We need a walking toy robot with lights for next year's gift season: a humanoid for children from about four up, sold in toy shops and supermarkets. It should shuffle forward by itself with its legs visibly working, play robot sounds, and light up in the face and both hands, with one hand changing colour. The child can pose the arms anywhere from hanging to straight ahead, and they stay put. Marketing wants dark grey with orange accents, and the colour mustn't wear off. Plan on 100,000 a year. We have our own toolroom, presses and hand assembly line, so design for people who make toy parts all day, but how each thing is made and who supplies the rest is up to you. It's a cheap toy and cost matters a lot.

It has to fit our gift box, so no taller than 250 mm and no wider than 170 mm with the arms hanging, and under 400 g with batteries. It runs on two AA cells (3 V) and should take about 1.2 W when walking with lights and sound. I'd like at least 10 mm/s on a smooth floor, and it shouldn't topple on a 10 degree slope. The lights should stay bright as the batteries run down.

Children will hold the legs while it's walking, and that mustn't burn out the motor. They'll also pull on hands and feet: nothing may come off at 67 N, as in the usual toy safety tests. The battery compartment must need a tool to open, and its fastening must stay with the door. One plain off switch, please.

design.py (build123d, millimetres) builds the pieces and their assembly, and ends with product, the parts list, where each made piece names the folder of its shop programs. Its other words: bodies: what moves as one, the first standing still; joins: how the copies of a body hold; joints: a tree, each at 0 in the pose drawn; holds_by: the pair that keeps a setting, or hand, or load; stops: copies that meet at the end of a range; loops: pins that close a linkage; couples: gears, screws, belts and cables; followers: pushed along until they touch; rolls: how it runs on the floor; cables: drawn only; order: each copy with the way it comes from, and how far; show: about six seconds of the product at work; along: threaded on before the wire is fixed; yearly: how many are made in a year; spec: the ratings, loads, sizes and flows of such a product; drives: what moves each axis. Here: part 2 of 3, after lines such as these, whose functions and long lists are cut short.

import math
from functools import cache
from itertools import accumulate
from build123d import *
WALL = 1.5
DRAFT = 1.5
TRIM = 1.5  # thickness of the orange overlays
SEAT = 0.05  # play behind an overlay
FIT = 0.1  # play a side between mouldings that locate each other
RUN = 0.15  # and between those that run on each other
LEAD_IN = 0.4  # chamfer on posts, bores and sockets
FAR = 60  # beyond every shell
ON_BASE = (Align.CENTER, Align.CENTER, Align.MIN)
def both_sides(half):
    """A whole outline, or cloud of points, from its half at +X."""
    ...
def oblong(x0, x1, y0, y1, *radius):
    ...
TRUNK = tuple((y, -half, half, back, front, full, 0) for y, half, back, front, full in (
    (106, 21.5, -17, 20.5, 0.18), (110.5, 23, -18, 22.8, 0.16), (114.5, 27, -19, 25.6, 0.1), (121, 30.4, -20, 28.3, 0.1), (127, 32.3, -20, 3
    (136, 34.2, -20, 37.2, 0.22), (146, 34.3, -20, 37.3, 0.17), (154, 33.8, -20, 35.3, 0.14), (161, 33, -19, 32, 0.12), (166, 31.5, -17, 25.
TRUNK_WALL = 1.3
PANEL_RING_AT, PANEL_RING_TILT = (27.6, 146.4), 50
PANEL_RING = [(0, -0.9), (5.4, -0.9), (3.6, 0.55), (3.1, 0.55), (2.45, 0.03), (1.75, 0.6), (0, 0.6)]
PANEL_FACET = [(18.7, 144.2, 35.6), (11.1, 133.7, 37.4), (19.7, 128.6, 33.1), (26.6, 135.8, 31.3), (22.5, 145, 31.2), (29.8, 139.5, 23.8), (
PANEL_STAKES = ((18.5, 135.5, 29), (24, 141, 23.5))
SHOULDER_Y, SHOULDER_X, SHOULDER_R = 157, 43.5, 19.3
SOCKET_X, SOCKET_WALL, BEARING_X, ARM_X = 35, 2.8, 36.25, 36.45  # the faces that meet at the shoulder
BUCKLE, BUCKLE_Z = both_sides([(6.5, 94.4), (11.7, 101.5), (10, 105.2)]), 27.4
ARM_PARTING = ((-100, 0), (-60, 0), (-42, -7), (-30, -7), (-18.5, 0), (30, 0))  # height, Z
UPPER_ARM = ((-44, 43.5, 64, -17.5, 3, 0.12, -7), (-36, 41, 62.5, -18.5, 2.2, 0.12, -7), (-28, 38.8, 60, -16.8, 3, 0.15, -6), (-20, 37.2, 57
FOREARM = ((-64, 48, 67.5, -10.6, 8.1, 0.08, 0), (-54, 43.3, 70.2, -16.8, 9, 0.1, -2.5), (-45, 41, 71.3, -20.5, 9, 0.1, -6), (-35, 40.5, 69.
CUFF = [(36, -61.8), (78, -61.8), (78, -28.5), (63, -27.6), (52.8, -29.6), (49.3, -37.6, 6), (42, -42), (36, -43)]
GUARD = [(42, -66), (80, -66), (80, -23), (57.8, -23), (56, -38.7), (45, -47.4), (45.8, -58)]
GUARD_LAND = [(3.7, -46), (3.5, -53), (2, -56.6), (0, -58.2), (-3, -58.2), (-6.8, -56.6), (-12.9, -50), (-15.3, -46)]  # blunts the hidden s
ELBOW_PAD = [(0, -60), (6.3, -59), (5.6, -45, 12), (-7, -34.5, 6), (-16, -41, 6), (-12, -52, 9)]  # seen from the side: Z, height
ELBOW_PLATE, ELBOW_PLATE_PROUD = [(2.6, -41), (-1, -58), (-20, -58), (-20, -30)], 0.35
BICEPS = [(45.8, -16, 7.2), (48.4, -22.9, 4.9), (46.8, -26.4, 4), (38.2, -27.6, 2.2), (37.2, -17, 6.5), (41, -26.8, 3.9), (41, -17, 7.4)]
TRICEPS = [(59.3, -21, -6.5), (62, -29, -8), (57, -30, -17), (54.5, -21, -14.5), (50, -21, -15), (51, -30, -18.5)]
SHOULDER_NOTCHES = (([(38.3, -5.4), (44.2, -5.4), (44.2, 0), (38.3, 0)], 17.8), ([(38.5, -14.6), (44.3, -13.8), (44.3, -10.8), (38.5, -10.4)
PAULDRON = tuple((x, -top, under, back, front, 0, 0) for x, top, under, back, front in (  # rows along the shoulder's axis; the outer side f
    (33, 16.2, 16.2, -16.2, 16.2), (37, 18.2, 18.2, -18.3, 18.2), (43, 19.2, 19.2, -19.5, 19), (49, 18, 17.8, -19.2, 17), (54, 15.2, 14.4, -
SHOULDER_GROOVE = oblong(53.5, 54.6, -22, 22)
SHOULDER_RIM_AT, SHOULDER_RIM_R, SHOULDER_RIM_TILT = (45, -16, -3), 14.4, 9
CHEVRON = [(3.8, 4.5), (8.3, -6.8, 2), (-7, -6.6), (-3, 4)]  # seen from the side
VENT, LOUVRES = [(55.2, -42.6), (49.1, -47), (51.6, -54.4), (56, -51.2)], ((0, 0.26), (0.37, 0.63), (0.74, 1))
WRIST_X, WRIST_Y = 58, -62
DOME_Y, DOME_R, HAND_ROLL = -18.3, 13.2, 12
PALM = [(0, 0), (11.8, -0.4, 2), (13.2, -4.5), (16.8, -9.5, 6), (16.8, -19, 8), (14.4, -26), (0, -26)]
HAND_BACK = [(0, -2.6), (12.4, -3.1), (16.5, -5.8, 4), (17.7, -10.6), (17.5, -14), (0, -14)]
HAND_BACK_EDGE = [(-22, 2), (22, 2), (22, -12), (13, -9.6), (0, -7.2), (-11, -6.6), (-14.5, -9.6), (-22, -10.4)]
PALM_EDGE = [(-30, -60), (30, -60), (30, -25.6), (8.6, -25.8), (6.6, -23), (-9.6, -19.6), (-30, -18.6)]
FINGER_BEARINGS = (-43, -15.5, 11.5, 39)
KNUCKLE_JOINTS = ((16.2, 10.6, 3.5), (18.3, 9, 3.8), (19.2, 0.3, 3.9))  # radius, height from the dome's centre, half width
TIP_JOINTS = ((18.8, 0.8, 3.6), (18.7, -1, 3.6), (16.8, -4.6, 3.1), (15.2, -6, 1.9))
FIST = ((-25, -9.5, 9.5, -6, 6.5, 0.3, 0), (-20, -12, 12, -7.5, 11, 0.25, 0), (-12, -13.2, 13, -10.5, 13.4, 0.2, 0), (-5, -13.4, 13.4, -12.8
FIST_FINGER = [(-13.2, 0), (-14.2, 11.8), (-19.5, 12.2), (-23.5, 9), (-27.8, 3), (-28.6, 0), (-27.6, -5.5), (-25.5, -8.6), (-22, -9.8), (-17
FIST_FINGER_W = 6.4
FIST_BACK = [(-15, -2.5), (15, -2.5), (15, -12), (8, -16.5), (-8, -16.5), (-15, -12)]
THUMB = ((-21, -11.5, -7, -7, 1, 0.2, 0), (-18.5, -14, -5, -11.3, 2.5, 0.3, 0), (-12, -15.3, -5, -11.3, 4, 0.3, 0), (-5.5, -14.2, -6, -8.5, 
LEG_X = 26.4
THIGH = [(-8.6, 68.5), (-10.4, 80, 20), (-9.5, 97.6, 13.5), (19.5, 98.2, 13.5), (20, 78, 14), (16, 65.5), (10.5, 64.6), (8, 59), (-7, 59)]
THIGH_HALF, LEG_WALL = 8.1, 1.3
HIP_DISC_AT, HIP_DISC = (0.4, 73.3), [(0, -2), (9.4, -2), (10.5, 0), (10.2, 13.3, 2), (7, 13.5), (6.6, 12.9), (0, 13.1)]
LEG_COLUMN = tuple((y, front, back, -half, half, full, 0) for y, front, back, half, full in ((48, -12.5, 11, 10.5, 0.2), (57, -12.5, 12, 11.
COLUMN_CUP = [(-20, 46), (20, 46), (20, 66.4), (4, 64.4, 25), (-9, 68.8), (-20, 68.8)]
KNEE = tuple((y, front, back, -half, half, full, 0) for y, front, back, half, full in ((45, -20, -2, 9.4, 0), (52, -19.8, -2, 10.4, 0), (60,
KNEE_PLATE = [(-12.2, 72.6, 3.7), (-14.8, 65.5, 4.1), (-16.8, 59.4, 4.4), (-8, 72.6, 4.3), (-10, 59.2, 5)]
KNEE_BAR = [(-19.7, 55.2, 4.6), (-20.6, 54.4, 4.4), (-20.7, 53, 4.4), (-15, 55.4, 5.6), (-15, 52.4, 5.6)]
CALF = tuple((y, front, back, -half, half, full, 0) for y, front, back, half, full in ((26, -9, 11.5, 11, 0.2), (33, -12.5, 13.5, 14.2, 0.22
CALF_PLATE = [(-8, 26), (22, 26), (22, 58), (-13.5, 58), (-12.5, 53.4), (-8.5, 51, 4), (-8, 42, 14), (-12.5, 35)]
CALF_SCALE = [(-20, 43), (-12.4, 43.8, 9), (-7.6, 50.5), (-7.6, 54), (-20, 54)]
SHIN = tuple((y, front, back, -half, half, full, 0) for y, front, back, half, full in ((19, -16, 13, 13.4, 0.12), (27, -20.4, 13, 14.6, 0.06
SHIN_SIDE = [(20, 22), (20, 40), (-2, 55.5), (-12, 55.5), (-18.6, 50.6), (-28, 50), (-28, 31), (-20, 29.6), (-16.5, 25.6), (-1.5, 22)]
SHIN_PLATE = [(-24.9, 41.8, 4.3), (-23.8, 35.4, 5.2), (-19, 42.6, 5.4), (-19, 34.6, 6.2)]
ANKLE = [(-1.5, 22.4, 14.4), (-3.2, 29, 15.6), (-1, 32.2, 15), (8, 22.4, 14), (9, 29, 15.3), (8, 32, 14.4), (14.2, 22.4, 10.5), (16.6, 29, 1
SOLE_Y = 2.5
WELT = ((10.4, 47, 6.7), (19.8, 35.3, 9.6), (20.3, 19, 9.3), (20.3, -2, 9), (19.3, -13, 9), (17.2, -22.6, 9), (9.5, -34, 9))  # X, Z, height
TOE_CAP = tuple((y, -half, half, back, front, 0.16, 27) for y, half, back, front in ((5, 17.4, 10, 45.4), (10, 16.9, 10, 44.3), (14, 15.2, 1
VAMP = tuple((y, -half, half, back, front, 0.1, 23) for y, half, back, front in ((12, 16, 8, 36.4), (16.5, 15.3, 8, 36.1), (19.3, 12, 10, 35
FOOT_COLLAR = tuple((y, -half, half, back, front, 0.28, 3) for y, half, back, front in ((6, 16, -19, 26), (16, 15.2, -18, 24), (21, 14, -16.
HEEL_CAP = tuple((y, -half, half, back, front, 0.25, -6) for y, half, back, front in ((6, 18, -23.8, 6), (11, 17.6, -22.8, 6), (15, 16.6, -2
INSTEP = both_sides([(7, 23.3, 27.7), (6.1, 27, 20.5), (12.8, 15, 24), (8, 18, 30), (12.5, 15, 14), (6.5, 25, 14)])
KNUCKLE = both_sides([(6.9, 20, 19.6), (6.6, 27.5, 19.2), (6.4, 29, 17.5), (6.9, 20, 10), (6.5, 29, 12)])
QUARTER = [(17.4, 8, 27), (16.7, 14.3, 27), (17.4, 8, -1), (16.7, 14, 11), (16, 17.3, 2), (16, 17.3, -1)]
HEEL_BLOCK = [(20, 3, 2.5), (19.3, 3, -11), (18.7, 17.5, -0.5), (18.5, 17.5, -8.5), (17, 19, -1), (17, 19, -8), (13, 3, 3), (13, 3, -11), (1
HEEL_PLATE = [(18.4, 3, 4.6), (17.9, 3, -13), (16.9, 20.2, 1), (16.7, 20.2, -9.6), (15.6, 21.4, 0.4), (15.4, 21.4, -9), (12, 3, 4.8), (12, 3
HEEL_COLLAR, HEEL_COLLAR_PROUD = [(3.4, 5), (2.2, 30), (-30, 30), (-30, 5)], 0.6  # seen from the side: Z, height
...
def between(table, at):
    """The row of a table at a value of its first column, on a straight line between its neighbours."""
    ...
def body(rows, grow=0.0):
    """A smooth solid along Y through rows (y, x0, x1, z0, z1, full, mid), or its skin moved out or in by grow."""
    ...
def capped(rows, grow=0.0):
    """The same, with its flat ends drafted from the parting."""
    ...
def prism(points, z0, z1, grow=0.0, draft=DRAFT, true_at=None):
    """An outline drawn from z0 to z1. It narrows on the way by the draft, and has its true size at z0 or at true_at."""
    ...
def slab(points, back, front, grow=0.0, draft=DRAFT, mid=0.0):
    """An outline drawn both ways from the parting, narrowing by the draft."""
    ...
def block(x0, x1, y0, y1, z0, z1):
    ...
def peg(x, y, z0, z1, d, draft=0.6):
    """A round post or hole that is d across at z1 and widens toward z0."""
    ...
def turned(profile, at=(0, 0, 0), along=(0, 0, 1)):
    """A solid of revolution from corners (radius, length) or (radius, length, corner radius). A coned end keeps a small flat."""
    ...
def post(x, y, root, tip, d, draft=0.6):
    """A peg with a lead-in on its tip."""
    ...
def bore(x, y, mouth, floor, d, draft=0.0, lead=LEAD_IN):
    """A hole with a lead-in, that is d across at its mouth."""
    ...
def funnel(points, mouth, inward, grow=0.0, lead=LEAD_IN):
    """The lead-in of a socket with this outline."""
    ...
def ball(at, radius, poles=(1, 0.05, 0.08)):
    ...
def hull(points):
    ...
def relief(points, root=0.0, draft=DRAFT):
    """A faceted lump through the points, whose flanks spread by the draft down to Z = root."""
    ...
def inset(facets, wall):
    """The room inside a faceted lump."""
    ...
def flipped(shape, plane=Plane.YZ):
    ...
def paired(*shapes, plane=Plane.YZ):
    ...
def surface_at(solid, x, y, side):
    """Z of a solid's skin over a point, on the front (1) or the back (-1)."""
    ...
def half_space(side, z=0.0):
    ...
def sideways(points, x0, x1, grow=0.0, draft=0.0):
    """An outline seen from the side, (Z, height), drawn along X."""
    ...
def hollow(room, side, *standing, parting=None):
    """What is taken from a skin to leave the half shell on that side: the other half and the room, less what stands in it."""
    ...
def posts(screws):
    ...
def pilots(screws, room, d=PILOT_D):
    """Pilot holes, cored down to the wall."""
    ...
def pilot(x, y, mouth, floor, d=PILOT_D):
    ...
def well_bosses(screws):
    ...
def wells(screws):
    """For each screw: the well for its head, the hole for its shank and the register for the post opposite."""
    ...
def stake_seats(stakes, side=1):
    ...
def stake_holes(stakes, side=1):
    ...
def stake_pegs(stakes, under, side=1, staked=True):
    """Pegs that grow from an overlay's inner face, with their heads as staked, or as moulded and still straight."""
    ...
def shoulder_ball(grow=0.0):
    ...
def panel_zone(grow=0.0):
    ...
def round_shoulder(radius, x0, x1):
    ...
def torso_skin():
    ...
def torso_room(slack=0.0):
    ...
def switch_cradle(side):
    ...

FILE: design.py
def rod_sockets(side, heights, d, proud):
    """Bosses that bear on the gearbox's lugs and take the heads or the tails of the guide rods. The lower ones join the side of the pelvis."""
    face, r = side * (CASE_HALF + FIT) - GEAR_PLANE, d / 2 + 1.3
    bosses = [peg(ROD_X, y, side * FAR, face, 2 * r, 0.6) if y > CRANK_Y else prism([(ROD_X - r, y - r, r - 0.1), (20, y - r), (20, y + r), (ROD_X - r, y + r, r - 0.1)], side * 30, face, draft=0.6, true_at=face) for y in heights]
    return paired(*(boss.cut(bore(ROD_X, y, face, face + side * (proud + FIT), d + 2 * FIT), peg(ROD_X, y, face, face + side * (3 if y > CRANK_Y else 15), d - 2)) for boss, y in zip(bosses, heights)))


def arm_stops(side):
    """An angle of rib and plate in each shoulder, under the axis in front and over it behind. Each end of the arm's swing lays one lug on each."""
    x, rib, plate = SPIGOT_X - 0.2, LUG_HALF + STOP_DEEP, LUG_HALF + STOP_PLATE
    angle = [(u, SHOULDER_Y - side * v) for u, v in ((x, LUG_HALF), (SOCKET_X, LUG_HALF), (SOCKET_X, plate), (x + STOP_RIB, plate), (x + STOP_RIB, rib if side > 0 else 2 * rib), (x, rib if side > 0 else 2 * rib))]
    swept = round_shoulder(GROOVE_R + 0.3, x - 1, SOCKET_X), round_shoulder(FLANGE_R + 0.25, FLANGE_X - FLANGE_T - 0.3, SOCKET_X + 1)
    return paired(prism(angle, side * 32, side * LUG_HALF, draft=0.6, true_at=side * FLANGE_R).cut(*swept))


def make_torso_front():
    stakes = [*both_sides(PANEL_STAKES), *BUCKLE_STAKES]
    with BuildPart() as torso:
        add(torso_skin())
        floor_webs = [prism(oblong(x - 1.8, x + 1.8, y - 5, y), 30, 0, draft=0.6, true_at=0) for x, y, _ in TORSO_SCREWS[-2:]]
        add(hollow(torso_room(), 1, *posts(TORSO_SCREWS), *stake_seats(both_sides(PANEL_STAKES)), *rod_sockets(1, ROD_Y, ROD_HEAD_D, ROD_HEAD_H), *switch_cradle(1), *arm_stops(1), *floor_webs), mode=Mode.SUBTRACT)
        add([*pilots(TORSO_SCREWS, torso_room()), *stake_holes(stakes)], mode=Mode.SUBTRACT)
    return torso.part


def bay_outline():
    return oblong(-BAY_X, BAY_X, *BAY_Y, 0.6)


def contact_rails():
    """Ribs behind the contacts, and lips in front of their edges."""
    z0, z1, face = BAY_FLOOR + 0.5, BAY_FLOOR - CONTACT_H, CONTACT_X - CONTACT_T - 2 * FIT
    ribs = [oblong(CONTACT_X, BAY_X + 0.8, y + v - 0.6, y + v + 0.6) for y in CELL_Y for v in (-2.6, 2.6)]
    lips = [[(BAY_X + 0.8, y + way * CONTACT_HALF), (face, y + way * CONTACT_HALF), (face, y + way * (CONTACT_HALF - 1)), (face - 1, y + way * (CONTACT_HALF - 1)), (face - 1, y + way * 8.2), (BAY_X + 0.8, y + way * 8.2)]
            for y, way in zip(CELL_Y, (-1, 1))]
    middle, gap = sum(CELL_Y) / 2, (CELL_Y[1] - CELL_Y[0]) / 2 - CONTACT_HALF
    tee = [(-x, middle + way * v) for way in (1, -1) for x, v in ((BAY_X + 0.8, gap), (face, gap), (face, gap + 1), (face - 1, gap + 1))[::way]]
    return [*paired(*(prism(o, z0, z1, draft=0.6) for o in ribs + lips)), prism(tee, z0, z1, draft=0.6)]


def cell_cradles():
    rib = prism(oblong(CRADLE_X - 0.7, CRADLE_X + 0.7, BAY_Y[0] - 1, BAY_Y[1] + 1), BAY_FLOOR + 0.5, BAY_FLOOR - CRADLE_H, draft=0.6)
    return paired(rib.cut(*(turned(oblong(0, CRADLE_R, 0, BAY_X), (0, y, CELL_Z), (1, 0, 0)) for y in CELL_Y)))


def door_tab_windows():
    return paired(block(DOOR_TAB_X - DOOR_TAB_W / 2 - 0.3, DOOR_TAB_X + DOOR_TAB_W / 2 + 0.3, BAY_Y[1] - 0.5, BAY_Y[1] + 3.7, BACK_Z + DOOR_T, BACK_Z + 2 * DOOR_T + 0.6))


def make_torso_back():
    with BuildPart() as torso:
        add(torso_skin())
        bay = prism(bay_outline(), -40, BAY_FLOOR + WALL, BAY_WALL, 1, BAY_FLOOR).fuse(*paired(prism(oblong(BAY_X, 36, BAY_Y[0] - 1, BAY_Y[1] + 1), -40, BAY_FLOOR + WALL, draft=1, true_at=BAY_FLOOR)))
        door_seat = prism(DOOR, -40, BACK_Z + 2 * DOOR_T, 1.3, 0)
        boss_end, thread, post_end = DOOR_SEAT_Z + WELL_FLOOR, DOOR_SEAT_Z + CAPTIVE_NECK - 0.2, -GEAR_PLANE - CASE_HALF - FIT  # the gearbox rests on the door's post
        door_post = peg(0, DOOR_SCREW_Y, -40, boss_end + WALL, DOOR_BOSS_D + 3, 1).fuse(peg(0, DOOR_SCREW_Y, -40, post_end, DOOR_POST_D, 1))
        door_web = prism(oblong(-2.4, 2.4, DOOR_SCREW_Y + 1.8, BAY_Y[0] - 0.5), -30, post_end - 0.3, draft=1, true_at=post_end)
        speaker_ring = peg(0, SPEAKER_Y, -40, SPEAKER_Z + 2.5, SPEAKER_D + 2.8, 1) - peg(0, SPEAKER_Y, -20, -41, SPEAKER_D + 0.2, 0)
        board_posts = paired(peg(BOARD_HOLE_X, BOARD_Y, BAY_FLOOR, BOARD_Z, POST_D))
        x, y, _ = TORSO_SCREWS[-1]
        corner_webs = paired(prism(oblong(x, 19, 72, y + 2.4), -30, 0, draft=0.6, true_at=0))
        standing = [*corner_webs, bay, door_seat, door_post, door_web, speaker_ring, *board_posts, *well_bosses(TORSO_SCREWS), *rod_sockets(-1, ROD_Y[:1], ROD_D, ROD_L - 2 * CASE_HALF), *switch_cradle(-1), *arm_stops(-1)]
        add(hollow(torso_room(), -1, *standing), mode=Mode.SUBTRACT)
        add(prism(bay_outline(), -36, BAY_FLOOR, draft=0.6, true_at=BAY_FLOOR).cut(*contact_rails(), *cell_cradles()), mode=Mode.SUBTRACT)
        add([prism(DOOR, -36, BACK_Z + DOOR_T, 0.15, 0), peg(0, DOOR_SCREW_Y, BACK_Z, boss_end, DOOR_BOSS_D + 0.4, 1), *door_tab_windows()], mode=Mode.SUBTRACT)
        tabs, half = [(1, sum(CELL_Y) / 2), *((-1, y) for y in CELL_Y)], CONTACT_TAB_W / 2 + 0.2
        add([block(way * (CONTACT_X + 0.3), way * (CONTACT_X - CONTACT_T - 0.35), y - half, y + half, BAY_FLOOR - 1, BAY_FLOOR + 2) for way, y in tabs], mode=Mode.SUBTRACT)
        add([prism(oblong(-half, half, SPEAKER_Y + y - 0.75, SPEAKER_Y + y + 0.75, 0.7), -35, SPEAKER_Z + 0.5, draft=0) for y, half in SPEAKER_SLOTS], mode=Mode.SUBTRACT)
        add([bore(0, DOOR_SCREW_Y, boss_end, thread, DOOR_RELIEF_D, 1), pilot(0, DOOR_SCREW_Y, thread, post_end + 0.3)], mode=Mode.SUBTRACT)
        add([*wells(TORSO_SCREWS), *paired(pilot(BOARD_HOLE_X, BOARD_Y, BOARD_Z, BAY_FLOOR + WALL))], mode=Mode.SUBTRACT)
    return torso.part


@cache
def make_chest_panel_left(staked=True):
    x, y = PANEL_RING_AT
    with BuildPart() as panel:
        add([body(TRUNK) & panel_zone(), relief(PANEL_FACET, 20) & panel_zone()])
        on = Vector(x, y, surface_at(body(TRUNK), x, y, 1))
        add(turned(PANEL_RING, on, (tan(PANEL_RING_TILT), 0.08, 1)))
        add([body(TRUNK, -TRIM), shoulder_ball(FIT)], mode=Mode.SUBTRACT)
        add(stake_pegs(PANEL_STAKES, body(TRUNK, -TRIM / 2), 1, staked))
    return panel.part


def make_chest_panel_right(**how):
    return flipped(make_chest_panel_left(**how))


def make_belt_plate(staked=True):
    with BuildPart() as plate:
        add(prism(BUCKLE, BUCKLE_Z, BUCKLE_Z + TRIM, draft=20))
        add(stake_pegs(BUCKLE_STAKES, half_space(-1, BUCKLE_Z + TRIM / 2), 1, staked))
    return plate.part


# ---------------------------------------------------------------- arms


def arm_parting(y):
    return between(ARM_PARTING, y)[1]


def arm_side(side):
    """All that lies before (1) or behind (-1) the arm's cranked parting."""
    return sideways([*((z, y) for y, z in ARM_PARTING), (side * FAR, ARM_PARTING[-1][0]), (side * FAR, ARM_PARTING[0][0])], -20, 130)


def elbow_pad_zone(grow=0.0):
    return sideways(ELBOW_PAD, WRIST_X, 80, grow)


def cuff_zone(grow=0.0):
    return slab(CUFF, -30, 16, grow, mid=arm_parting)


def guard_zone(grow=0.0):
    return slab(GUARD, -30, 16, grow, -DRAFT, arm_parting)


def inboard_of(x):
    """All that lies inboard of the shoulder's inner face, which leans out by the draft."""
    return slab(oblong(10, x, -32, 30), -30, 30, draft=-0.7)


def wrist_stub(grow=0.0):
    """The flanged stub that a hand closes round, drawn from the middle of the wrist."""
    r, low, high = STUB_FLANGE_R + grow, -STUB_L - grow, STUB_FLANGE_T - STUB_L + grow
    return turned([(0, low - 0.15), (r, low + 0.1), (r, high - 0.05), (STUB_R + grow, high), (STUB_R + grow, 1), (0, 1)], along=(0, 1, 0)) & block(-9, 9, -9, 9, -STUB_FLAT - grow, STUB_FLAT + grow)


def pauldron(grow=0.0):
    return body(PAULDRON, grow).rotate(Axis.Z, -90)


def spigot():
    """Turns in the torso's bore on two lands, with the ring's groove between them. Inside the torso it has a flange, and on each half a lug that meets the stops"""
    back, (low, high) = FLANGE_X - FLANGE_T, (O_RING_X + way * GROOVE_W / 2 for way in (-1, 1))
    profile = [(0, SPIGOT_X - 0.2), (GROOVE_R, SPIGOT_X), (GROOVE_R, back - 0.1), (FLANGE_R, back), (FLANGE_R, FLANGE_X - LEAD_IN), (FLANGE_R - LEAD_IN, FLANGE_X), (SPIGOT_R, FLANGE_X + 0.05),
               (SPIGOT_R, low - 0.05), (GROOVE_R, low), (GROOVE_R, high), (SPIGOT_R, high + 0.05), (SPIGOT_R, ARM_X + 1), (0, ARM_X + 1)]
    lugs = slab(oblong(SPIGOT_X, back + 0.6, -LUG_HALF, LUG_HALF), -12, 12, 0.1, 0.6) & turned(oblong(0, FLANGE_R - 0.1, SPIGOT_X + 0.1, FLANGE_X), along=(1, 0, 0))
    return turned(profile, along=(1, 0, 0)).fuse(lugs)


@cache
def arm_skin():
    r = SHOULDER_RIM_R
    with BuildPart() as arm:
        add(pauldron())
        add(slab(SHOULDER_GROOVE, -22, 22, draft=-0.7) - pauldron(-0.45), mode=Mode.SUBTRACT)
        add(pauldron(0.6) & sideways(CHEVRON, 55.5, 70))
        add(turned([(0, -1.3), (r, -0.9, 0.7), (r, 0.8, 0.6), (r - 1.3, 1), (r - 1.5, 4), (0, 4)], SHOULDER_RIM_AT, (*polar(1, 90 + SHOULDER_RIM_TILT), 0)))
        add([prism(notch, 25, 3, draft=2, true_at=z) - pauldron(-0.8) for notch, z in SHOULDER_NOTCHES], mode=Mode.SUBTRACT)
        add(body(UPPER_ARM))
        add([relief(BICEPS, -7), relief(TRICEPS) & arm_side(-1)])
        add(inboard_of(ARM_X), mode=Mode.SUBTRACT)
        add(body(FOREARM, -0.1) & cuff_zone())
        add(body(FOREARM, ELBOW_PLATE_PROUD - 0.1) & elbow_pad_zone() & sideways(ELBOW_PLATE, WRIST_X, 80))
        add((guard_zone(FIT) & body(FOREARM, 0.5) & cuff_zone(0.2)) - elbow_pad_zone() - body(FOREARM, -TRIM - SEAT) - sideways(GUARD_LAND, 40, 49, -FIT), mode=Mode.SUBTRACT)
        add(spigot())
        add(wrist_stub().moved(Pos(WRIST_X, WRIST_Y, 0)))
    return arm.part

@cache
def arm_room(slack=0.0):
    wall, thin, seat = WALL - slack, TRUNK_WALL - slack, LAMP_FLANGE_D / 2 + FIT + slack
    with BuildPart() as room:
        ribs = [slab(SHOULDER_GROOVE, -22, 22, wall - 0.6, -0.7), *(prism(notch, 3, 25, wall - 0.3, -1, z) for notch, z in SHOULDER_NOTCHES)]
        add([pauldron(-0.3 - wall), pauldron(-thin).cut(*ribs)])
        add(body(UPPER_ARM, -thin))
        add(inboard_of(ARM_X + wall), mode=Mode.SUBTRACT)
        add(body(FOREARM, slack - TRIM - SEAT - TRUNK_WALL) & cuff_zone(-wall))
        add((body(FOREARM, -0.1 - thin) & cuff_zone(-wall) & slab(oblong(30, 80, -45.5, -20), -30, 16, slack, mid=-7)) - guard_zone(thin + FIT))
        mouth, hole, grip, floor = SPIGOT_X - 0.8, SPIGOT_BORE_R + slack, SLEEVE_GRIP_D / 2 + slack, ARM_X + slack
        add(turned([(0, mouth), (hole, mouth), (hole, floor - 0.2), (grip, floor), (grip, ARM_X + 4), (0, ARM_X + 4)], along=(1, 0, 0)))
        add(slab(oblong(SPIGOT_X, FLANGE_X, -LUG_HALF, LUG_HALF), 2 - FLANGE_R - slack, FLANGE_R - 2 + slack, slack - 1.8, 1))  # cores the lugs
        top, low, neck = WRIST_LAMP_Y + FIT + slack, WRIST_LAMP_Y - LAMP_FLANGE_H - FIT - slack, LAMP_D / 2 + FIT + slack
        lamp = [(0, 4), (2.2 + slack, 4), (2.2 + slack, top), (seat, top), (seat, low), (neck, low), (neck, -STUB_L - 0.6), (0, -STUB_L - 0.6)]
        add(turned(lamp, (WRIST_X, WRIST_Y, 0), (0, 1, 0)))
    return room.part


@cache
def make_arm_front_left():
    with BuildPart() as arm:
        add(arm_skin())
        add(hollow(arm_room(), 1, *posts(ARM_SCREWS), *stake_seats(GUARD_STAKES[1]), parting=arm_side(-1)), mode=Mode.SUBTRACT)
        add([*pilots(ARM_SCREWS, arm_room()), *stake_holes(GUARD_STAKES[1])], mode=Mode.SUBTRACT)
    return arm.part


@cache
def make_arm_back_left():
    with BuildPart() as arm:
        add(arm_skin())
        add(hollow(arm_room(), -1, *well_bosses(ARM_SCREWS), *stake_seats(GUARD_STAKES[-1], -1), parting=arm_side(1)), mode=Mode.SUBTRACT)
        add([*wells(ARM_SCREWS), *stake_holes(GUARD_STAKES[-1], -1)], mode=Mode.SUBTRACT)
    return arm.part


def make_arm_front_right():
    return flipped(make_arm_front_left())


def make_arm_back_right():
    return flipped(make_arm_back_left())


def guard_sleeve(side):
    return (body(FOREARM) & cuff_zone() & guard_zone()) - elbow_pad_zone(FIT) - body(FOREARM, -TRIM) - sideways(GUARD_LAND, 40, 49) - arm_side(-side)


@cache
def make_guard_front_left(staked=True):
    a, b, c, d = (Vector(p) for p in VENT)
    with BuildPart() as guard:
        add(guard_sleeve(1))
        for start, end in LOUVRES:
            louvre = [tuple(p + (q - p) * t)[:2] for p, q, t in ((a, d, start), (b, c, start), (b, c, end), (a, d, end))]
            add(prism(louvre, 0, 14, draft=0) - body(FOREARM, -0.55), mode=Mode.SUBTRACT)
        add(stake_pegs(GUARD_STAKES[1], body(FOREARM, -TRIM / 2), 1, staked))
    return guard.part


@cache
def make_guard_back_left(staked=True):
    x, y, z = ARM_SCREWS[1]
    with BuildPart() as guard:
        add(guard_sleeve(-1))
        add(peg(x, y, -30, z - 4, WELL_D + 0.3), mode=Mode.SUBTRACT)
        add(stake_pegs(GUARD_STAKES[-1], body(FOREARM, -TRIM / 2), -1, staked))
    return guard.part


def make_guard_front_right(**how):
    return flipped(make_guard_front_left(**how))


def make_guard_back_right(**how):
    return flipped(make_guard_back_left(**how))


# ---------------------------------------------------------------- hands


def round_dome(radius, height, bearing, across=0.0):
    """A point of the gripping hand: so far from the dome's axis and above its centre, on a bearing from the front."""
    (x, z), (dx, dz) = polar(radius, 90 - bearing), polar(across, -bearing)
    return tuple(Vector(x + dx, height, z + dz).rotate(Axis.Z, -HAND_ROLL) + Vector(0, DOME_Y, 0))


@cache
def finger(joints, bearing, root):
    return relief([round_dome(r - sunk, h, bearing, way * (half + wider)) for r, h, half in joints for wider, sunk in ((-1, 0), (0, 0.9)) for way in (-1, 1)], root)


@cache
def hand_skin():
    with BuildPart() as hand:
        add(turned(PALM, along=(0, 1, 0)))
        add(turned(HAND_BACK, along=(0, 1, 0)) & slab(HAND_BACK_EDGE, -20, 20))
        add(slab(PALM_EDGE, -20, 20, draft=-DRAFT), mode=Mode.SUBTRACT)
        for bearing in FINGER_BEARINGS:
            add([finger(KNUCKLE_JOINTS, bearing, 0), finger(TIP_JOINTS, bearing, 0)])
    return hand.part


@cache
def hand_room(slack=0.0):
    r, rim, low, high = DOME_R + FIT + slack, DOME_RIM_R + FIT + slack, DOME_RIM_H - FIT - slack, DOME_RIM_H + DOME_RIM_T + FIT + slack
    with BuildPart() as room:
        add(ball((0, DOME_Y, 0), r))
        seat = [(0, -1), (r - 0.2, -1), (r + 0.05, low - 0.06), (rim, low), (rim, high), (r, high + 0.06), (r, 4.4), (15 + slack, 5.4), (15 + slack, 8.5), (11.5 + slack, 12.8), (9, 15 + slack), (0, 15.3 + slack)]
        add(turned(seat, (0, DOME_Y, 0), (0, 1, 0)))
        add(wrist_stub(FIT + slack))
    return room.part


def make_hand_front():
    knuckles = [inset(finger(KNUCKLE_JOINTS[1:] + TIP_JOINTS[1:3], bearing, -3), 2) for bearing in FINGER_BEARINGS]
    with BuildPart() as hand:
        add(hand_skin())
        add(hollow(hand_room().fuse(*knuckles), 1, *posts(HAND_SCREWS)), mode=Mode.SUBTRACT)
        add(pilots(HAND_SCREWS, hand_room()), mode=Mode.SUBTRACT)
    return hand.part


def make_hand_back():
    with BuildPart() as hand:
        add(hand_skin())
        add(hollow(hand_room(), -1, *well_bosses(HAND_SCREWS)), mode=Mode.SUBTRACT)
        add(wells(HAND_SCREWS), mode=Mode.SUBTRACT)
    return hand.part


def make_dome():
    with BuildPart() as dome:
        with BuildSketch(Plane.XZ):
            with BuildLine():
                inner, top = DOME_R - DOME_WALL, DOME_RIM_H + DOME_RIM_T
                Polyline((DOME_R, 0), (DOME_R, DOME_RIM_H), (DOME_RIM_R, DOME_RIM_H), (DOME_RIM_R, top), (inner + 0.1, top), (inner, 0))
                CenterArc((0, 0), inner, 270, 90)
                CenterArc((0, 0), DOME_R, 270, 90)
                Line((0, -inner), (0, -DOME_R))
            make_face()
        revolve(axis=Axis.Z)
    return dome.part


def fist_finger(k):
    x, size = (k - 1.5) * FIST_FINGER_W, 1 if k in (1, 2) else 0.93
    return hull([(x + way * (half - abs(z) * 0.03), -20 + (y + 20) * f * size, z * f * size) for y, z in FIST_FINGER for half, f in ((2.3, 1), (3.8, 0.86)) for way in (-1, 1)])


@cache
def fist_skin():
    with BuildPart() as fist:
        add(capped(FIST))
        add(body(FIST, 0.8) & prism(FIST_BACK, 0, 18, draft=2))
        add(body(THUMB))
        for k in range(4):
            add(fist_finger(k))
    return fist.part


@cache
def fist_room(slack=0.0):
    wall = WALL - slack
    with BuildPart() as room:
        add([capped(FIST, -wall), body(THUMB, -wall - 0.3)])
        add(inset(hull([(x, -20 + (y + 20) * 0.84, z * 0.84) for y, z in FIST_FINGER for x in (-12.6 + abs(z) * 0.03, 12.6 - abs(z) * 0.03)]), wall - 0.2))
        add(slab(oblong(-16, 16, 0.6 - STUB_L + slack, 2), -16, 16, draft=-1), mode=Mode.SUBTRACT)
        add(wrist_stub(FIT + slack).rotate(Axis.Y, 90))
    return room.part


def make_fist_outer():
    with BuildPart() as fist:
        add(fist_skin())
        add(hollow(fist_room(), 1, *posts(FIST_SCREWS), *(post(x, y, 0.5, -1.8, FIST_PIN_D, 1) for x, y in FIST_PINS)), mode=Mode.SUBTRACT)
        add(pilots(FIST_SCREWS, fist_room(), PC_PILOT_D), mode=Mode.SUBTRACT)
    return fist.part


def make_fist_inner():
    with BuildPart() as fist:
        add(fist_skin())
        add(hollow(fist_room(), -1, *well_bosses(FIST_SCREWS)), mode=Mode.SUBTRACT)
        add([*wells(FIST_SCREWS), *(peg(x, y, 0.5, -2.1, FIST_PIN_D + 2 * FIT, 1) for x, y in FIST_PINS)], mode=Mode.SUBTRACT)
    return fist.part


# ---------------------------------------------------------------- legs and feet


def astride(points):
    return relief([(x, y, side * z) for x, y, z in points for side in (-1, 1)])


@cache
def leg_skin():
    with BuildPart() as leg:
        add(capped(CALF, -0.7))
        add([capped(CALF, -0.35) & slab(CALF_SCALE, -20, 20), capped(CALF) & slab(CALF_PLATE, -20, 20)])
        add(body(SHIN) & slab(SHIN_SIDE, -20, 20, draft=1))
        add([body(LEG_COLUMN) & slab(COLUMN_CUP, -20, 20), body(KNEE)])
        add(slab(THIGH, -THIGH_HALF, THIGH_HALF))
        add(turned(HIP_DISC, (*HIP_DISC_AT, 0)))
        for plate in (KNEE_PLATE, KNEE_BAR, SHIN_PLATE, ANKLE):
            add(astride(plate))
    return leg.part


@cache
def leg_room(slack=0.0):
    wall = LEG_WALL - slack
    with BuildPart() as room:
        add([capped(CALF, -0.6 - wall), capped(CALF, -wall) & slab(CALF_PLATE, -20, 20, -wall) & slab(oblong(-30, 30, 31.5, 52.8), -20, 20, slack)])
        add(body(SHIN, -wall) & slab(SHIN_SIDE, -20, 20, -wall, 1))
        add([body(LEG_COLUMN, -wall) & slab(COLUMN_CUP, -20, 20, -wall), body(KNEE, -wall)])
        add(slab(THIGH, wall - THIGH_HALF, THIGH_HALF - wall, -wall))
        add(peg(*HIP_DISC_AT, 0, 12.9 - wall, 2 * (9.2 - wall), 1.5))
        add(inset(astride(ANKLE), wall + 0.1))
        add(slab(oblong(*TAB, 21.5, 28), -TAB_T / 2 - FIT - slack, TAB_T / 2 + FIT + slack, FIT + slack, 0.5))
    return room.part


def hip_outline():
    return oblong(GEAR_PLANE - HIP_W / 2, GEAR_PLANE + HIP_W / 2, HIP_Y - HIP_H / 2, HIP_Y + HIP_H / 2)


def hip_sleeve(side):
    """Each half has a sleeve for the carrier's beam, which joins the top of the thigh"""
    (x0, y0), _, (x1, y1), _ = hip_outline()
    return prism(oblong(x0, x1, y0, y1 + 4), side * 12, side * FIT, HIP_SLEEVE, 1, 0)


@cache
def make_leg_outer_left():
    hip, (x, y, z) = HIP_END - LEG_X, LEG_SCREWS[1]
    with BuildPart() as leg:
        add(leg_skin())
        sleeve = hip_sleeve(1).cut(prism(hip_outline(), -0.5, 13, FIT, 0.5, 0), funnel(hip_outline(), FIT, 1, FIT))
        add(hollow(leg_room(), 1, *posts(LEG_SCREWS), peg(x, y, FAR, -z, 7), sleeve, peg(GEAR_PLANE, HIP_Y, FAR, hip, WELL_BOSS_D, 1)), mode=Mode.SUBTRACT)
        add(pilots(LEG_SCREWS, leg_room()), mode=Mode.SUBTRACT)
        add([peg(GEAR_PLANE, HIP_Y, 12, hip + WELL_FLOOR, WELL_D), peg(GEAR_PLANE, HIP_Y, hip + 2, hip - 1, CLEAR_D, 0)], mode=Mode.SUBTRACT)
    return leg.part


@cache
def make_leg_inner_left():
    with BuildPart() as leg:
        add(leg_skin())
        add(hollow(leg_room(), -1, *well_bosses(LEG_SCREWS), hip_sleeve(-1)), mode=Mode.SUBTRACT)
        add([*wells(LEG_SCREWS), prism(hip_outline(), -10, 0.3, FIT, 0.6, 0), funnel(hip_outline(), -THIGH_HALF, 1, 2 * FIT)], mode=Mode.SUBTRACT)
    return leg.part


def make_leg_outer_right():
    return flipped(make_leg_outer_left())


def make_leg_inner_right():
    return flipped(make_leg_inner_left())


def welt():
    return hull(both_sides([p for x, z, top in WELT for p in ((x, SOLE_Y, z), (x * 0.97, top, z * 0.985))]))


def under_leg(grow):
    return sideways([(-x, y) for x, y in SHIN_SIDE], -30, 30, grow)


@cache
def foot_skin():
    (x, z), radius, top = HEEL_BOSS
    with BuildPart() as foot:
        add([body(FOOT_COLLAR), body(FOOT_COLLAR, HEEL_COLLAR_PROUD) & sideways(HEEL_COLLAR, -30, 30)])
        add([hull(INSTEP), hull(KNUCKLE)])
        add(under_leg(0.15), mode=Mode.SUBTRACT)
        add([body(TOE_CAP), body(VAMP), body(HEEL_CAP)])
        add(welt())
        add([hull(both_sides(QUARTER)), hull(TONGUE), *paired(hull(HEEL_BLOCK), hull(HEEL_PLATE), hull(WELT_STEP))])
        add(paired(turned([(0, SOLE_Y), (radius, SOLE_Y), (radius - 0.3, top, 0.6), (0, top + 0.3)], (x, 0, z), (0, 1, 0))))
        add([prism(TOE_NOTCH, 37, 50, draft=0), prism(INSTEP_NOTCH, 21, 32, draft=0)], mode=Mode.SUBTRACT)
    return foot.part


@cache
def foot_room():
    with BuildPart() as room:
        for rows in (FOOT_COLLAR, HEEL_CAP, VAMP, TOE_CAP):
            _, x0, x1, z0, z1, *shape = rows[0]
            add(body(((0, x0 - 0.2, x1 + 0.2, z0 - 0.2, z1 + 0.2, *shape), *rows), -FOOT_WALL))
        add([inset(hull(INSTEP), WALL), inset(hull(both_sides([*QUARTER, *((x + 0.2, 0, z) for x, y, z in QUARTER)])), WALL)])
        add(inset(hull(both_sides([p for x, z, top in WELT for p in ((x * 1.01, -1, z * 1.005), (x * 0.97, top, z * 0.985))])), FOOT_WALL))
        add(paired(hull([(18.2, 1, 1), (17.8, 1, -9), (17.2, 16.8, -1.9), (17.2, 16.8, -7.1), (10, 1, 1.5), (10, 1, -9.5), (10, 17.3, -1.9), (10, 17.3, -7.1)])))
        add([under_leg(0.15 + WALL), prism(TOE_NOTCH, 35.8, 50, 1.2, 0), prism(INSTEP_NOTCH, 19.8, 32, 1.2, 0)], mode=Mode.SUBTRACT)
    return room.part


def bearings():
    """Each seat of an axle or pawl pin in the foot: X of its mouth, which way it runs, Y, Z and the pin's diameter."""
    axles = [(way * SADDLE_X, way, y, d / 2, SHAFT_D) for y, d in ((WHEEL_Y, WHEEL_D), (ROLLER_Y, ROLLER_D)) for way in (-1, 1)]
    return axles + [(PAWL_X + way * (PAWL_W / 2 + RUN), way, PAWL_Y, PAWL_Z, PAWL_PIN_D + 2 * RUN) for way in (-1, 1)]


def make_foot():
    y, z, _ = LEG_SCREWS[1]
    spur = oblong(-ROLLER_W / 2 - 0.6, ROLLER_W / 2 + 0.6, ROLLER_Y - ROLLER_D, ROLLER_Y + ROLLER_D / 2 + 0.6, 1)
    room = foot_room().rotate(Axis.X, 90).fuse(prism(spur, 1, ROLLER_D + 0.6, true_at=ROLLER_D))
    with BuildPart() as foot:
        add(foot_skin().rotate(Axis.X, 90))
        add(prism(spur, 8, ROLLER_D + 0.6 + FOOT_WALL, FOOT_WALL))  # houses the roller
        keepers = [prism(oblong(x + way * 0.2, x + way * 2.4, v - 1.5, v + 1.5), w + d / 2, 28, draft=-0.6) for x, way, v, w, d in bearings()]  # they stand on the axles
        add(room.cut(*keepers, *posts(SOLE_SCREWS), peg(PAWL_X, PAWL_STOP[0], 28, PAWL_STOP[1], 2)), mode=Mode.SUBTRACT)
        add(pilots(SOLE_SCREWS, room), mode=Mode.SUBTRACT)
        add(prism(oblong(-TAB_T / 2, TAB_T / 2, *TAB), 21, TAB_TOP, draft=0.6) & under_leg(0.8).rotate(Axis.X, 90))
        add(turned(oblong(0, TAB_HOLE_D / 2, -3, 3), (0, y, z), (1, 0, 0)), mode=Mode.SUBTRACT)
    return foot.part


def make_sole():
    # Closes the foot, and carries the axles and the pawl in open saddles
    top = SOLE_Y + SOLE_T
    with BuildPart() as sole:
        add(prism(both_sides([(x, -z) for x, z, _ in WELT]), SOLE_Y, top, -FOOT_WALL - 0.3, 6))
        add([prism(oblong(x, x + way * 3.2, y - d / 2 - 1.3, y + d / 2 + 1.3), top - 0.5, z + 0.4, draft=0.6, true_at=z) for x, way, y, z, d in bearings()])
        add([peg(x, y, top - 0.5, z, WELL_BOSS_D) for x, y, z in SOLE_SCREWS])
        add([sideways([(-y + u, z + v, *r) for u, v, *r in ((-d / 2 - 0.05, -d / 2, d / 2 - 0.1), (d / 2 + 0.05, -d / 2, d / 2 - 0.1), (d / 2 + 0.1, 3), (-d / 2 - 0.1, 3))], x - way * 0.3, x + way * 2).rotate(Axis.X, 90)
             for x, way, y, z, d in bearings()], mode=Mode.SUBTRACT)
        add([prism(oblong(0.2 - SADDLE_X, SADDLE_X - 0.2, y - d / 2 - 0.4, y + d / 2 + 0.4, 0.5), 1, top + 0.5, draft=0) for y, d in ((WHEEL_Y, WHEEL_D), (ROLLER_Y, ROLLER_D))], mode=Mode.SUBTRACT)
        add(wells(SOLE_SCREWS), mode=Mode.SUBTRACT)
    return sole.part


def make_ratchet_wheel():
    # A ribbed drum for the tread, a flange, and teeth whose steep faces meet the pawl when it rolls backward
    pitch, half, hub = 360 / RATCHET_TEETH, TREAD_W / 2, SADDLE_X - 0.3
    saw = [polar(r, PAWL_BEARING + k * pitch + lag) for k in range(RATCHET_TEETH) for r, lag in ((RATCHET_R - RATCHET_DEPTH, 0), (RATCHET_R, 0), (RATCHET_R, 3))]
    with BuildPart() as wheel:
        with BuildSketch(Plane.XY.offset(half)):
            Circle(WHEEL_FLANGE_D / 2)
        extrude(amount=WHEEL_FLANGE_T)
        add(prism(saw, half + WHEEL_FLANGE_T, half + WHEEL_FLANGE_T + RATCHET_W, draft=0))
        add(post(0, 0, half, -half, DRUM_D, 0.8))
        with PolarLocations(DRUM_D / 2, DRUM_RIBS):
            add(prism(oblong(-0.5, DRUM_RIB_H, -0.5, 0.5), half, 1 - half, draft=0.8, true_at=1 - half))
        add([peg(0, 0, hub, 0, HUB_D, 0), peg(0, 0, 0, -hub, HUB_D, 0.8)])
        add([through_bore(-hub, hub, RUNNING_D), gate_dimple(GATE_AT["wheel"], half + WHEEL_FLANGE_T + RATCHET_W, -1)], mode=Mode.SUBTRACT)
    return wheel.part


def make_tread():
    # Slightly crowned, and stretched on the drum
    half, r = TREAD_W / 2, WHEEL_D / 2
    with BuildPart() as tread:
        add(turned([(0, -half), (r - 0.06, -half, 0.8), (r, 0), (r - 0.06, half, 0.8), (0, half)]))
        add(peg(0, 0, half, -half, DRUM_D - TREAD_STRETCH, 0.8), mode=Mode.SUBTRACT)
    return tread.part


def make_roller():
    # Slightly crowned, for draft
    half, r = ROLLER_W / 2, ROLLER_D / 2
    with BuildPart() as roller:
        with BuildSketch(Plane.XZ):
            Polygon((0, 0.3 - SADDLE_X), (HUB_D / 2, 0.3 - SADDLE_X), (HUB_D / 2, -half), (r - 0.1, -half), (r, 0), (r - 0.1, half), (HUB_D / 2, half), (HUB_D / 2, SADDLE_X - 0.3), (0, SADDLE_X - 0.3), align=None)
        revolve(axis=Axis.Z)
        add([through_bore(0.3 - SADDLE_X, SADDLE_X - 0.3, RUNNING_D), gate_dimple(GATE_AT["wheel"], half, -1)], mode=Mode.SUBTRACT)
    return roller.part


def make_pawl():
    # Lies on the ratchet by its weight; its pivot stands above the tooth's line of thrust, so that the load draws it in
    wheel = Vector(WHEEL_Y - PAWL_Y, WHEEL_D / 2 - PAWL_Z)
    tip, brow = (wheel + Vector(polar(r, PAWL_BEARING - 0.5)) for r in (RATCHET_R - RATCHET_DEPTH + 0.03, RATCHET_R + 0.6))
    with BuildPart() as pawl:
        with BuildSketch():
            Circle(PAWL_BOSS_D / 2)
            Polygon(tip, *PAWL_BODY, brow, align=None)
        extrude(amount=PAWL_W / 2, both=True)
        Cylinder(PAWL_PIN_D / 2, PAWL_W + 2 * PAWL_STUB)
    return pawl.part


# ---------------------------------------------------------------- drive


def teeth(count, pinion):
    """An involute gear. A pinion is shifted out and has a tooth at the bottom; a wheel is shifted in and has a gap at the top."""
    shift, angle, pitch_r = SHIFT if pinion else -SHIFT, math.radians(PRESSURE_ANGLE), MODULE * count / 2
    base, root, tip = pitch_r * math.cos(angle), pitch_r + MODULE * (shift - 1.25), pitch_r + MODULE * (shift + (PINION_ADDENDUM if pinion else 1))
    involute = lambda a: math.tan(a) - a
    half = lambda r: math.degrees((MODULE * (math.pi / 2 + 2 * shift * math.tan(angle)) - BACKLASH / 2) / (2 * pitch_r) + involute(angle) - involute(math.acos(min(base / r, 1))))
    first, start, edges = -90 if pinion else 90 + 180 / count, max(base, root), []
    for k in range(count):
        middle = first + k * 360 / count
        rising, falling = ([polar(r, middle + way * half(r)) for r in (start, (start + tip) / 2, tip)] for way in (-1, 1))
        feet = polar(root, middle + half(root)), polar(root, middle + 360 / count - half(root))
        edges += [Edge.make_three_point_arc(*rising), Edge.make_line(rising[2], falling[2]), Edge.make_three_point_arc(*falling), Edge.make_line(*feet)]
        if root < base:
            edges += [Edge.make_line(polar(root, middle - half(root)), rising[0]), Edge.make_line(falling[0], feet[0])]
    return Face(Wire(edges))


def gear(stage, pinion):
    z0, z1 = (PINION_Z if pinion else WHEEL_Z)[stage]
    return Solid.extrude(teeth(STAGES[stage][not pinion], pinion).moved(Pos(0, 0, z0)), (0, 0, z1 - z0))


def through_bore(z0, z1, d, lead=0.3):
    """A hole along Z with a lead-in at each end."""
    r = d / 2
    return turned([(0, z0 - 0.1), (r + lead + 0.1, z0 - 0.1), (r, z0 + lead), (r, z1 - lead), (r + lead + 0.1, z1 + 0.1), (0, z1 + 0.1)])


def gate_dimple(x, z, inward):
    """The stub of the gate stands in it, below the face."""
    return peg(x, 0, z - inward * 0.1, z + inward * GATE_SUNK, GATE_SEAT_D - GATE_SUNK, 20) - peg(x, 0, z + inward, z + inward * FIT, GATE_D, 0)


def make_pinion():
    """Pressed on the motor's knurled shaft; the collar keeps it from splitting."""
    z0, z1 = PINION_Z[0]
    with BuildPart() as pinion:
        add(gear(0, True))
        with BuildSketch(Plane.XY.offset(z1)):
            Circle(PINION_COLLAR_D / 2)
        extrude(amount=PINION_COLLAR_L)
        add(bore(0, 0, z1 + PINION_COLLAR_L, z0 - 1, PRESSED_D, lead=0.3), mode=Mode.SUBTRACT)
    return pinion.part


def cluster(stage):
    """A wheel with the next stage's pinion; it turns on a pin, between two bosses of the case."""
    z0, z1 = WHEEL_Z[stage][0], PINION_Z[stage + 1][1]
    with BuildPart() as gears:
        add([gear(stage, False), gear(stage + 1, True)])
        add([through_bore(z0, z1, RUNNING_D), gate_dimple(GATE_AT["cluster"], z0, 1)], mode=Mode.SUBTRACT)
    return gears.part


def make_first_gear():
    return cluster(0)


def make_second_gear():
    return cluster(1)


def notch(at, low, gap=0.0):
    """Corners of a clutch notch at an angle, or of the nose in it, from the radius low up to its floor and down again."""
    top = CLUTCH_R + NOTCH_DEPTH - gap
    steep, easy = (math.degrees((0.15 + (top - low) / tan(ramp)) / CLUTCH_R) for ramp in NOTCH_RAMPS)
    land = math.degrees(0.15 / CLUTCH_R)
    return [polar(low, at - steep), polar(top, at - land), polar(top, at + land), polar(low, at + easy)]


def make_output_gear():
    """Runs loose on the left crank's journal, and drives the clutch by the notches inside its rim. Its hub keeps it on the journal through all the end play."""
    z0, z1 = WHEEL_Z[2]
    with BuildPart() as wheel:
        add(gear(2, False))
        with BuildSketch(Plane.XY.offset(z0)):
            Circle(CLUTCH_R)
            with PolarLocations(0, CLUTCH_NOTCHES):
                Polygon(*notch(CLUTCH_SWEEP, CLUTCH_R - 0.1), align=None)
        extrude(amount=OUTPUT_WEB_Z - z0, mode=Mode.SUBTRACT)
        with BuildSketch(Plane.XY.offset(z1)):
            Circle(OUTPUT_HUB_D / 2)
        extrude(amount=OUTPUT_HUB_Z - z1)
        add([bore(0, 0, OUTPUT_HUB_Z, z0, OUTPUT_BORE_D, lead=OUTPUT_LEAD_IN), gate_dimple(GATE_AT["output"], OUTPUT_HUB_Z, -1)], mode=Mode.SUBTRACT)
    return wheel.part


def flatted(shape, grow=0.0):
    """What is left of a round shaft or hole behind the crank shaft's flat."""
    return shape & block(-ROD_D, CRANK_SHAFT_FLAT + grow, -ROD_D, ROD_D, -FAR, FAR)

def make_clutch():
    """Keyed on the crank shaft. Its three spring arms ride out of the output gear's notches when the legs are held."""
    (z0, z1), inner, end = CLUTCH_Z, CLUTCH_ARM_R - CLUTCH_ARM_T, -CLUTCH_Z[1] + FIT
    foot, *crest, _ = notch(CLUTCH_SWEEP, CLUTCH_ARM_R, 0.04)
    heel = notch(CLUTCH_SWEEP, CLUTCH_R - 0.05, 0.04)[-1]
    tip, root = (math.degrees(a) for a in (math.atan2(heel[1], heel[0]), math.asin(SPOKE_W / 2 / CLUTCH_ARM_R)))
    with BuildSketch() as arm:
        with BuildLine():
            RadiusArc(polar(CLUTCH_ARM_R, -root), foot, -CLUTCH_ARM_R)
            Polyline(foot, *crest, heel, polar(inner, tip))
            corner = (math.sqrt(inner ** 2 - SPOKE_W ** 2 / 4), SPOKE_W / 2)
            RadiusArc(polar(inner, tip), corner, inner)
            Polyline(corner, (1, SPOKE_W / 2), (1, -SPOKE_W / 2), polar(CLUTCH_ARM_R, -root))
        make_face()
        fillet(arm.vertices().sort_by_distance(corner)[0], 0.8)
    with BuildPart() as clutch:
        with BuildSketch(Plane.XY.offset(z0)):
            with PolarLocations(0, CLUTCH_ARMS):
                add(arm.sketch)
        extrude(amount=z1 - z0)
        add(peg(0, 0, end, z1, CLUTCH_HUB_D, 0))
        add([flatted(peg(0, 0, end - 1, z1 + 1, CRANK_SHAFT_D + FIT, 0), FIT / 2), bore(0, 0, z1, z1 - 0.5, CRANK_SHAFT_D - 0.2), gate_dimple(GATE_AT["clutch"], z1, -1)], mode=Mode.SUBTRACT)
    return clutch.part


def make_crank():
    """Its journal runs in the case. It is pressed on until the shaft meets the floor of its hole, which sets the end play."""
    face, floor = CRANK_Z + CRANK_T, CRANK_SHAFT_L / 2
    with BuildPart() as crank:
        with BuildSketch(Plane.XY.offset(CRANK_Z)):
            Circle(CRANK_R)
        extrude(amount=CRANK_T)
        add([post(0, THROW, face - 1, CARRIER_Z - 0.3, CRANK_PIN_D, 0), peg(0, 0, CRANK_Z, JOURNAL_Z, JOURNAL_D, 0)])
        chamfer(crank.edges().sort_by(Axis.Z)[0], 0.15)
        add([flatted(peg(0, 0, 0, floor, CRANK_SHAFT_D - CRANK_GRIP, 0), -CRANK_GRIP / 2), bore(0, 0, JOURNAL_Z, JOURNAL_Z + 0.5, CRANK_SHAFT_D - 0.2)], mode=Mode.SUBTRACT)
    return crank.part


def pin(length, d=SHAFT_D):
    with BuildPart() as wire:
        Cylinder(d / 2, length)
        chamfer(wire.edges().filter_by(GeomType.CIRCLE), PIN_CHAMFER)
    return wire.part


def make_crank_shaft():
    return flatted(pin(CRANK_SHAFT_L, CRANK_SHAFT_D))


def make_gear_pin():
    return pin(GEAR_PIN_L)


def make_guide_rod():
    """Hardened. Its head lies between the gearbox's front lug and a socket of the torso, so that it can leave neither way."""
    with BuildPart() as rod:
        Cylinder(ROD_HEAD_D / 2, ROD_HEAD_H, align=ON_BASE)
        with BuildSketch():
            Circle(ROD_D / 2)
        extrude(amount=-ROD_L)
        chamfer([rod.edges().filter_by(GeomType.CIRCLE).sort_by(Axis.Z)[k] for k in (0, -1)], LEAD_IN)
    return rod.part


def make_axle():
    return pin(AXLE_L)


def rod_hole(y, z, way, start, face, d):
    """A hole along X from start out to a face, where it has a lead-in."""
    return turned([(0, start), (d / 2, start), (d / 2, face - LEAD_IN), (d / 2 + LEAD_IN + 0.2, face + 0.2), (0, face + 0.2)], (0, y, z), (way, 0, 0))


def case_tray(side):
    """What both gearbox halves share: the tray, the lugs for the rods, the bosses for the gear pins and half a wire clip."""
    with BuildPart() as tray:
        add(prism(CASE, 0, side * CASE_OUT, draft=0.6, true_at=CASE_OUT * side))
        for way, y in ((way, y) for way in (-1, 1) for y in ROD_Y):
            eye = sideways([(0, y - ROD_LUG_R - 0.1), (side * (ROD_X + 3.4), y - ROD_LUG_R - 0.1, 3), (side * (ROD_X + 3.4), y + ROD_LUG_R + 0.1, 3), (0, y + ROD_LUG_R + 0.1)], 0, way * 20)
            add(prism(oblong(way * LUG_SPAN, way * CASE_HALF, y - ROD_LUG_R, y + ROD_LUG_R), side * CASE_OUT, side * 16, draft=0.6) & eye)
            add(rod_hole(y, side * ROD_X, way, LUG_SPAN - 0.3, CASE_HALF, ROD_HOLE_D), mode=Mode.SUBTRACT)
        add([peg(0, y, side * CASE_IN, side * (GEAR_PIN_L / 2 + 1.1), THRUST_D) for y in (FIRST_Y, SECOND_Y)])
        add(Solid.extrude(Face(Wire.make_polygon([(x - CASE_HALF, CLIP_Y[0], side * z) for x, z in CLIP])), (0, CLIP_Y[1] - CLIP_Y[0], 0)))
    return tray.part


def case_room(side, slack=0.0):
    return prism(CASE, -side * 2, side * (CASE_IN + slack), slack - CASE_WALL, 1, 0)


def case_bosses(side):
    """Bosses that set the end play of the gears, and webs that tie the screws' bosses to the walls."""
    faces = (PINION_Z[1][1], PINION_Z[2][1], OUTPUT_HUB_Z) if side > 0 else (WHEEL_Z[0][0], WHEEL_Z[1][0], FIT - CLUTCH_Z[1])
    thrust = [(y, z + side * END_PLAY, d) for y, z, d in zip((FIRST_Y, SECOND_Y, CRANK_Y), faces, (THRUST_D, THRUST_D, JOURNAL_BOSS_D))]
    webs = [oblong(x - math.copysign(1.8, x), math.copysign(20, x), *((y - 1.8, y + 6) if y > CRANK_Y else (y - 6, y + 1.8))) if side < 0 or y > CRANK_Y else oblong(x - 1.8, x + 1.8, y - 6, y) for x, y, _ in CASE_SCREWS]
    return thrust, [*(peg(0, y, side * 9, z, d) for y, z, d in thrust), *(prism(web, side * 9, 0, draft=0.6, true_at=0) for web in webs)]


def case_bores(side, thrust, pin_d, end_play=0.0):
    *pins, (y, z, _) = thrust
    return [*(bore(0, y, z, side * (GEAR_PIN_L / 2 + end_play), pin_d) for y, z, _ in pins), bore(0, y, side * CASE_OUT, z - side * 0.5, JOURNAL_BORE_D)]


def motor_section(grow, z0, z1, draft):
    r, flat = MOTOR_D / 2 + grow, MOTOR_FLATS / 2 + grow
    return peg(0, MOTOR_Y, z0, z1, 2 * r, draft) & prism(oblong(-20, 20, MOTOR_Y - flat, MOTOR_Y + flat), z0, z1, draft=draft, true_at=z1)


def make_gearbox_left():
    """The gear pins are pressed into this half, down to the floor of their holes, and stand upright in it while the gears go on. The other half carries their free ends."""
    end, (thrust, standing) = MOTOR_Z + MOTOR_L + FIT, case_bosses(1)
    with BuildPart() as case:
        add(case_tray(1))
        add(motor_section(1.3, CASE_IN, end + 1.3, 0.6))
        add(hollow(case_room(1), 1, *posts(CASE_SCREWS), *standing), mode=Mode.SUBTRACT)
        add([post(x, y, 0.5, z - REGISTER, POST_D - 0.02) for x, y, z in CASE_SCREWS])
        add([motor_section(FIT, -0.5, end, 0.6), prism(oblong(-9, 9, MOTOR_Y - 3.6, MOTOR_Y + 3.6, 2), end - 1, end + 2, draft=0)], mode=Mode.SUBTRACT)
        add([*(pilot(x, y, z - REGISTER, CASE_OUT + 0.5) for x, y, z in CASE_SCREWS), *case_bores(1, thrust, PIN_SEAT_D)], mode=Mode.SUBTRACT)
    return case.part


def make_gearbox_right():
    thrust, standing = case_bosses(-1)
    with BuildPart() as case:
        add(case_tray(-1))
        add(hollow(case_room(-1), -1, *well_bosses(CASE_SCREWS), *standing), mode=Mode.SUBTRACT)
        seat = peg(0, MOTOR_Y, -CASE_IN - 0.5, MOTOR_Z - FIT, MOTOR_SEAT_D) - bore(0, MOTOR_Y, MOTOR_Z - FIT, -CASE_IN - 1, MOTOR_BOSS_D + 0.02)
        add(seat & prism(oblong(-6, 6, MOTOR_Y - 1.2, MOTOR_Y + 6), -CASE_OUT, 1, draft=0.6))  # centres the motor by its boss, and is open toward the first gear
        add([*wells(CASE_SCREWS), peg(0, MOTOR_Y, -9, 0, SHAFT_D + 1, 0), *case_bores(-1, thrust, SLIP_FIT_D, FIT)], mode=Mode.SUBTRACT)
    return case.part


def make_leg_carrier():
    """Slides on two rods. The crank pin works in its slot; its I-beam reaches out of the pelvis into the thigh.
    Ribs on both faces take the moment of a leg that is pulled sideways up to the upper rod."""
    back, slot, rib = CARRIER_Z + CARRIER_T, CRANK_PIN_D / 2 + RUN, CRANK_Z + CRANK_T + 0.3
    w, h, web, edge = HIP_W / 2, HIP_H / 2, HIP_FLANGE / 2, CARRIER_HALF - 0.3
    with BuildPart() as carrier:
        add(block(-CARRIER_HALF, CARRIER_HALF, ROD_Y[0] - ROD_LUG_R, ROD_Y[1] + ROD_LUG_R, CARRIER_Z, back))
        for y in ROD_Y:
            sleeve = sideways([(CARRIER_Z, y - ROD_LUG_R), (ROD_X - ROD_LUG_R, y - ROD_LUG_R + 0.1, 2.8), (ROD_X - ROD_LUG_R, y + ROD_LUG_R - 0.1, 2.8), (CARRIER_Z, y + ROD_LUG_R)], -9, 9)
            add(prism(oblong(-CARRIER_HALF, CARRIER_HALF, y - 5, y + 5), CARRIER_Z, CASE_OUT, draft=0.6) & sleeve)
        add([block(-slot - CARRIER_RIB, slot + CARRIER_RIB, *ROD_Y, rib, CARRIER_Z), *paired(block(edge - CARRIER_RIB, edge, *ROD_Y, rib, CARRIER_Z))])
        track = oblong(-slot, slot, CRANK_Y - SLOT_L / 2, CRANK_Y + SLOT_L / 2, slot - 0.2)
        add(prism(track, rib - 0.2, CARRIER_Z, draft=0), mode=Mode.SUBTRACT)
        beam = prism([(x, HIP_Y + y) for x, y in both_sides([(w, -h), (w, HIP_FLANGE - h), (web, HIP_FLANGE - h), (web, h - HIP_FLANGE), (w, h - HIP_FLANGE), (w, h)])], back, HIP_END, draft=0.5, true_at=LEG_X - 4)
        add([beam & prism(oblong(-w, w, HIP_Y - h, HIP_Y + h), back - 1, HIP_END, -0.7, 30, HIP_END), peg(0, HIP_Y, back, HIP_END, POST_D - 0.4, 0.5)])
        add([sideways(GUSSET, x - 1.05, x + 1.05) for x in (1.2 - w, 0, w - 1.2)])
        add(pilot(0, HIP_Y, HIP_END, HIP_END - 11), mode=Mode.SUBTRACT)
        add([rod_hole(y, ROD_X, way, -0.1, CARRIER_HALF, ROD_BORE_D) for y in ROD_Y for way in (-1, 1)], mode=Mode.SUBTRACT)
    return carrier.part


# ---------------------------------------------------------------- battery bay, switch and board


def make_battery_door():
    with BuildPart() as door:
        add(prism(DOOR, BACK_Z, BACK_Z + DOOR_T, draft=0))
        tab = [(BACK_Z + 1, BAY_Y[1] - 1.8), (BACK_Z + 2 * DOOR_T, BAY_Y[1] - 1.8), (BACK_Z + 2 * DOOR_T, BAY_Y[1] + 3.1), (BACK_Z + DOOR_T + 0.4, BAY_Y[1] + 3.1), (BACK_Z + DOOR_T + 0.1, BAY_Y[1] + 1.8), (BACK_Z + 1, BAY_Y[1] + 1.8)]
        add(paired(sideways(tab, DOOR_TAB_X - DOOR_TAB_W / 2, DOOR_TAB_X + DOOR_TAB_W / 2)))
        add(peg(0, DOOR_SCREW_Y, BACK_Z + 1, DOOR_SEAT_Z + WELL_FLOOR, DOOR_BOSS_D, 1))
        add([peg(0, DOOR_SCREW_Y, BACK_Z - 1, DOOR_SEAT_Z, WELL_D), peg(0, DOOR_SCREW_Y, BACK_Z, DOOR_SEAT_Z + 2, CAPTIVE_HOLE_D, 0)], mode=Mode.SUBTRACT)
    return door.part


def contact_pips(bridge):
    """Where the axes of the cells meet a contact, which is drawn upright on the floor of the bay."""
    return [(x, BAY_FLOOR - CELL_Z) for x in ([y - sum(CELL_Y) / 2 for y in CELL_Y] if bridge else [0])]
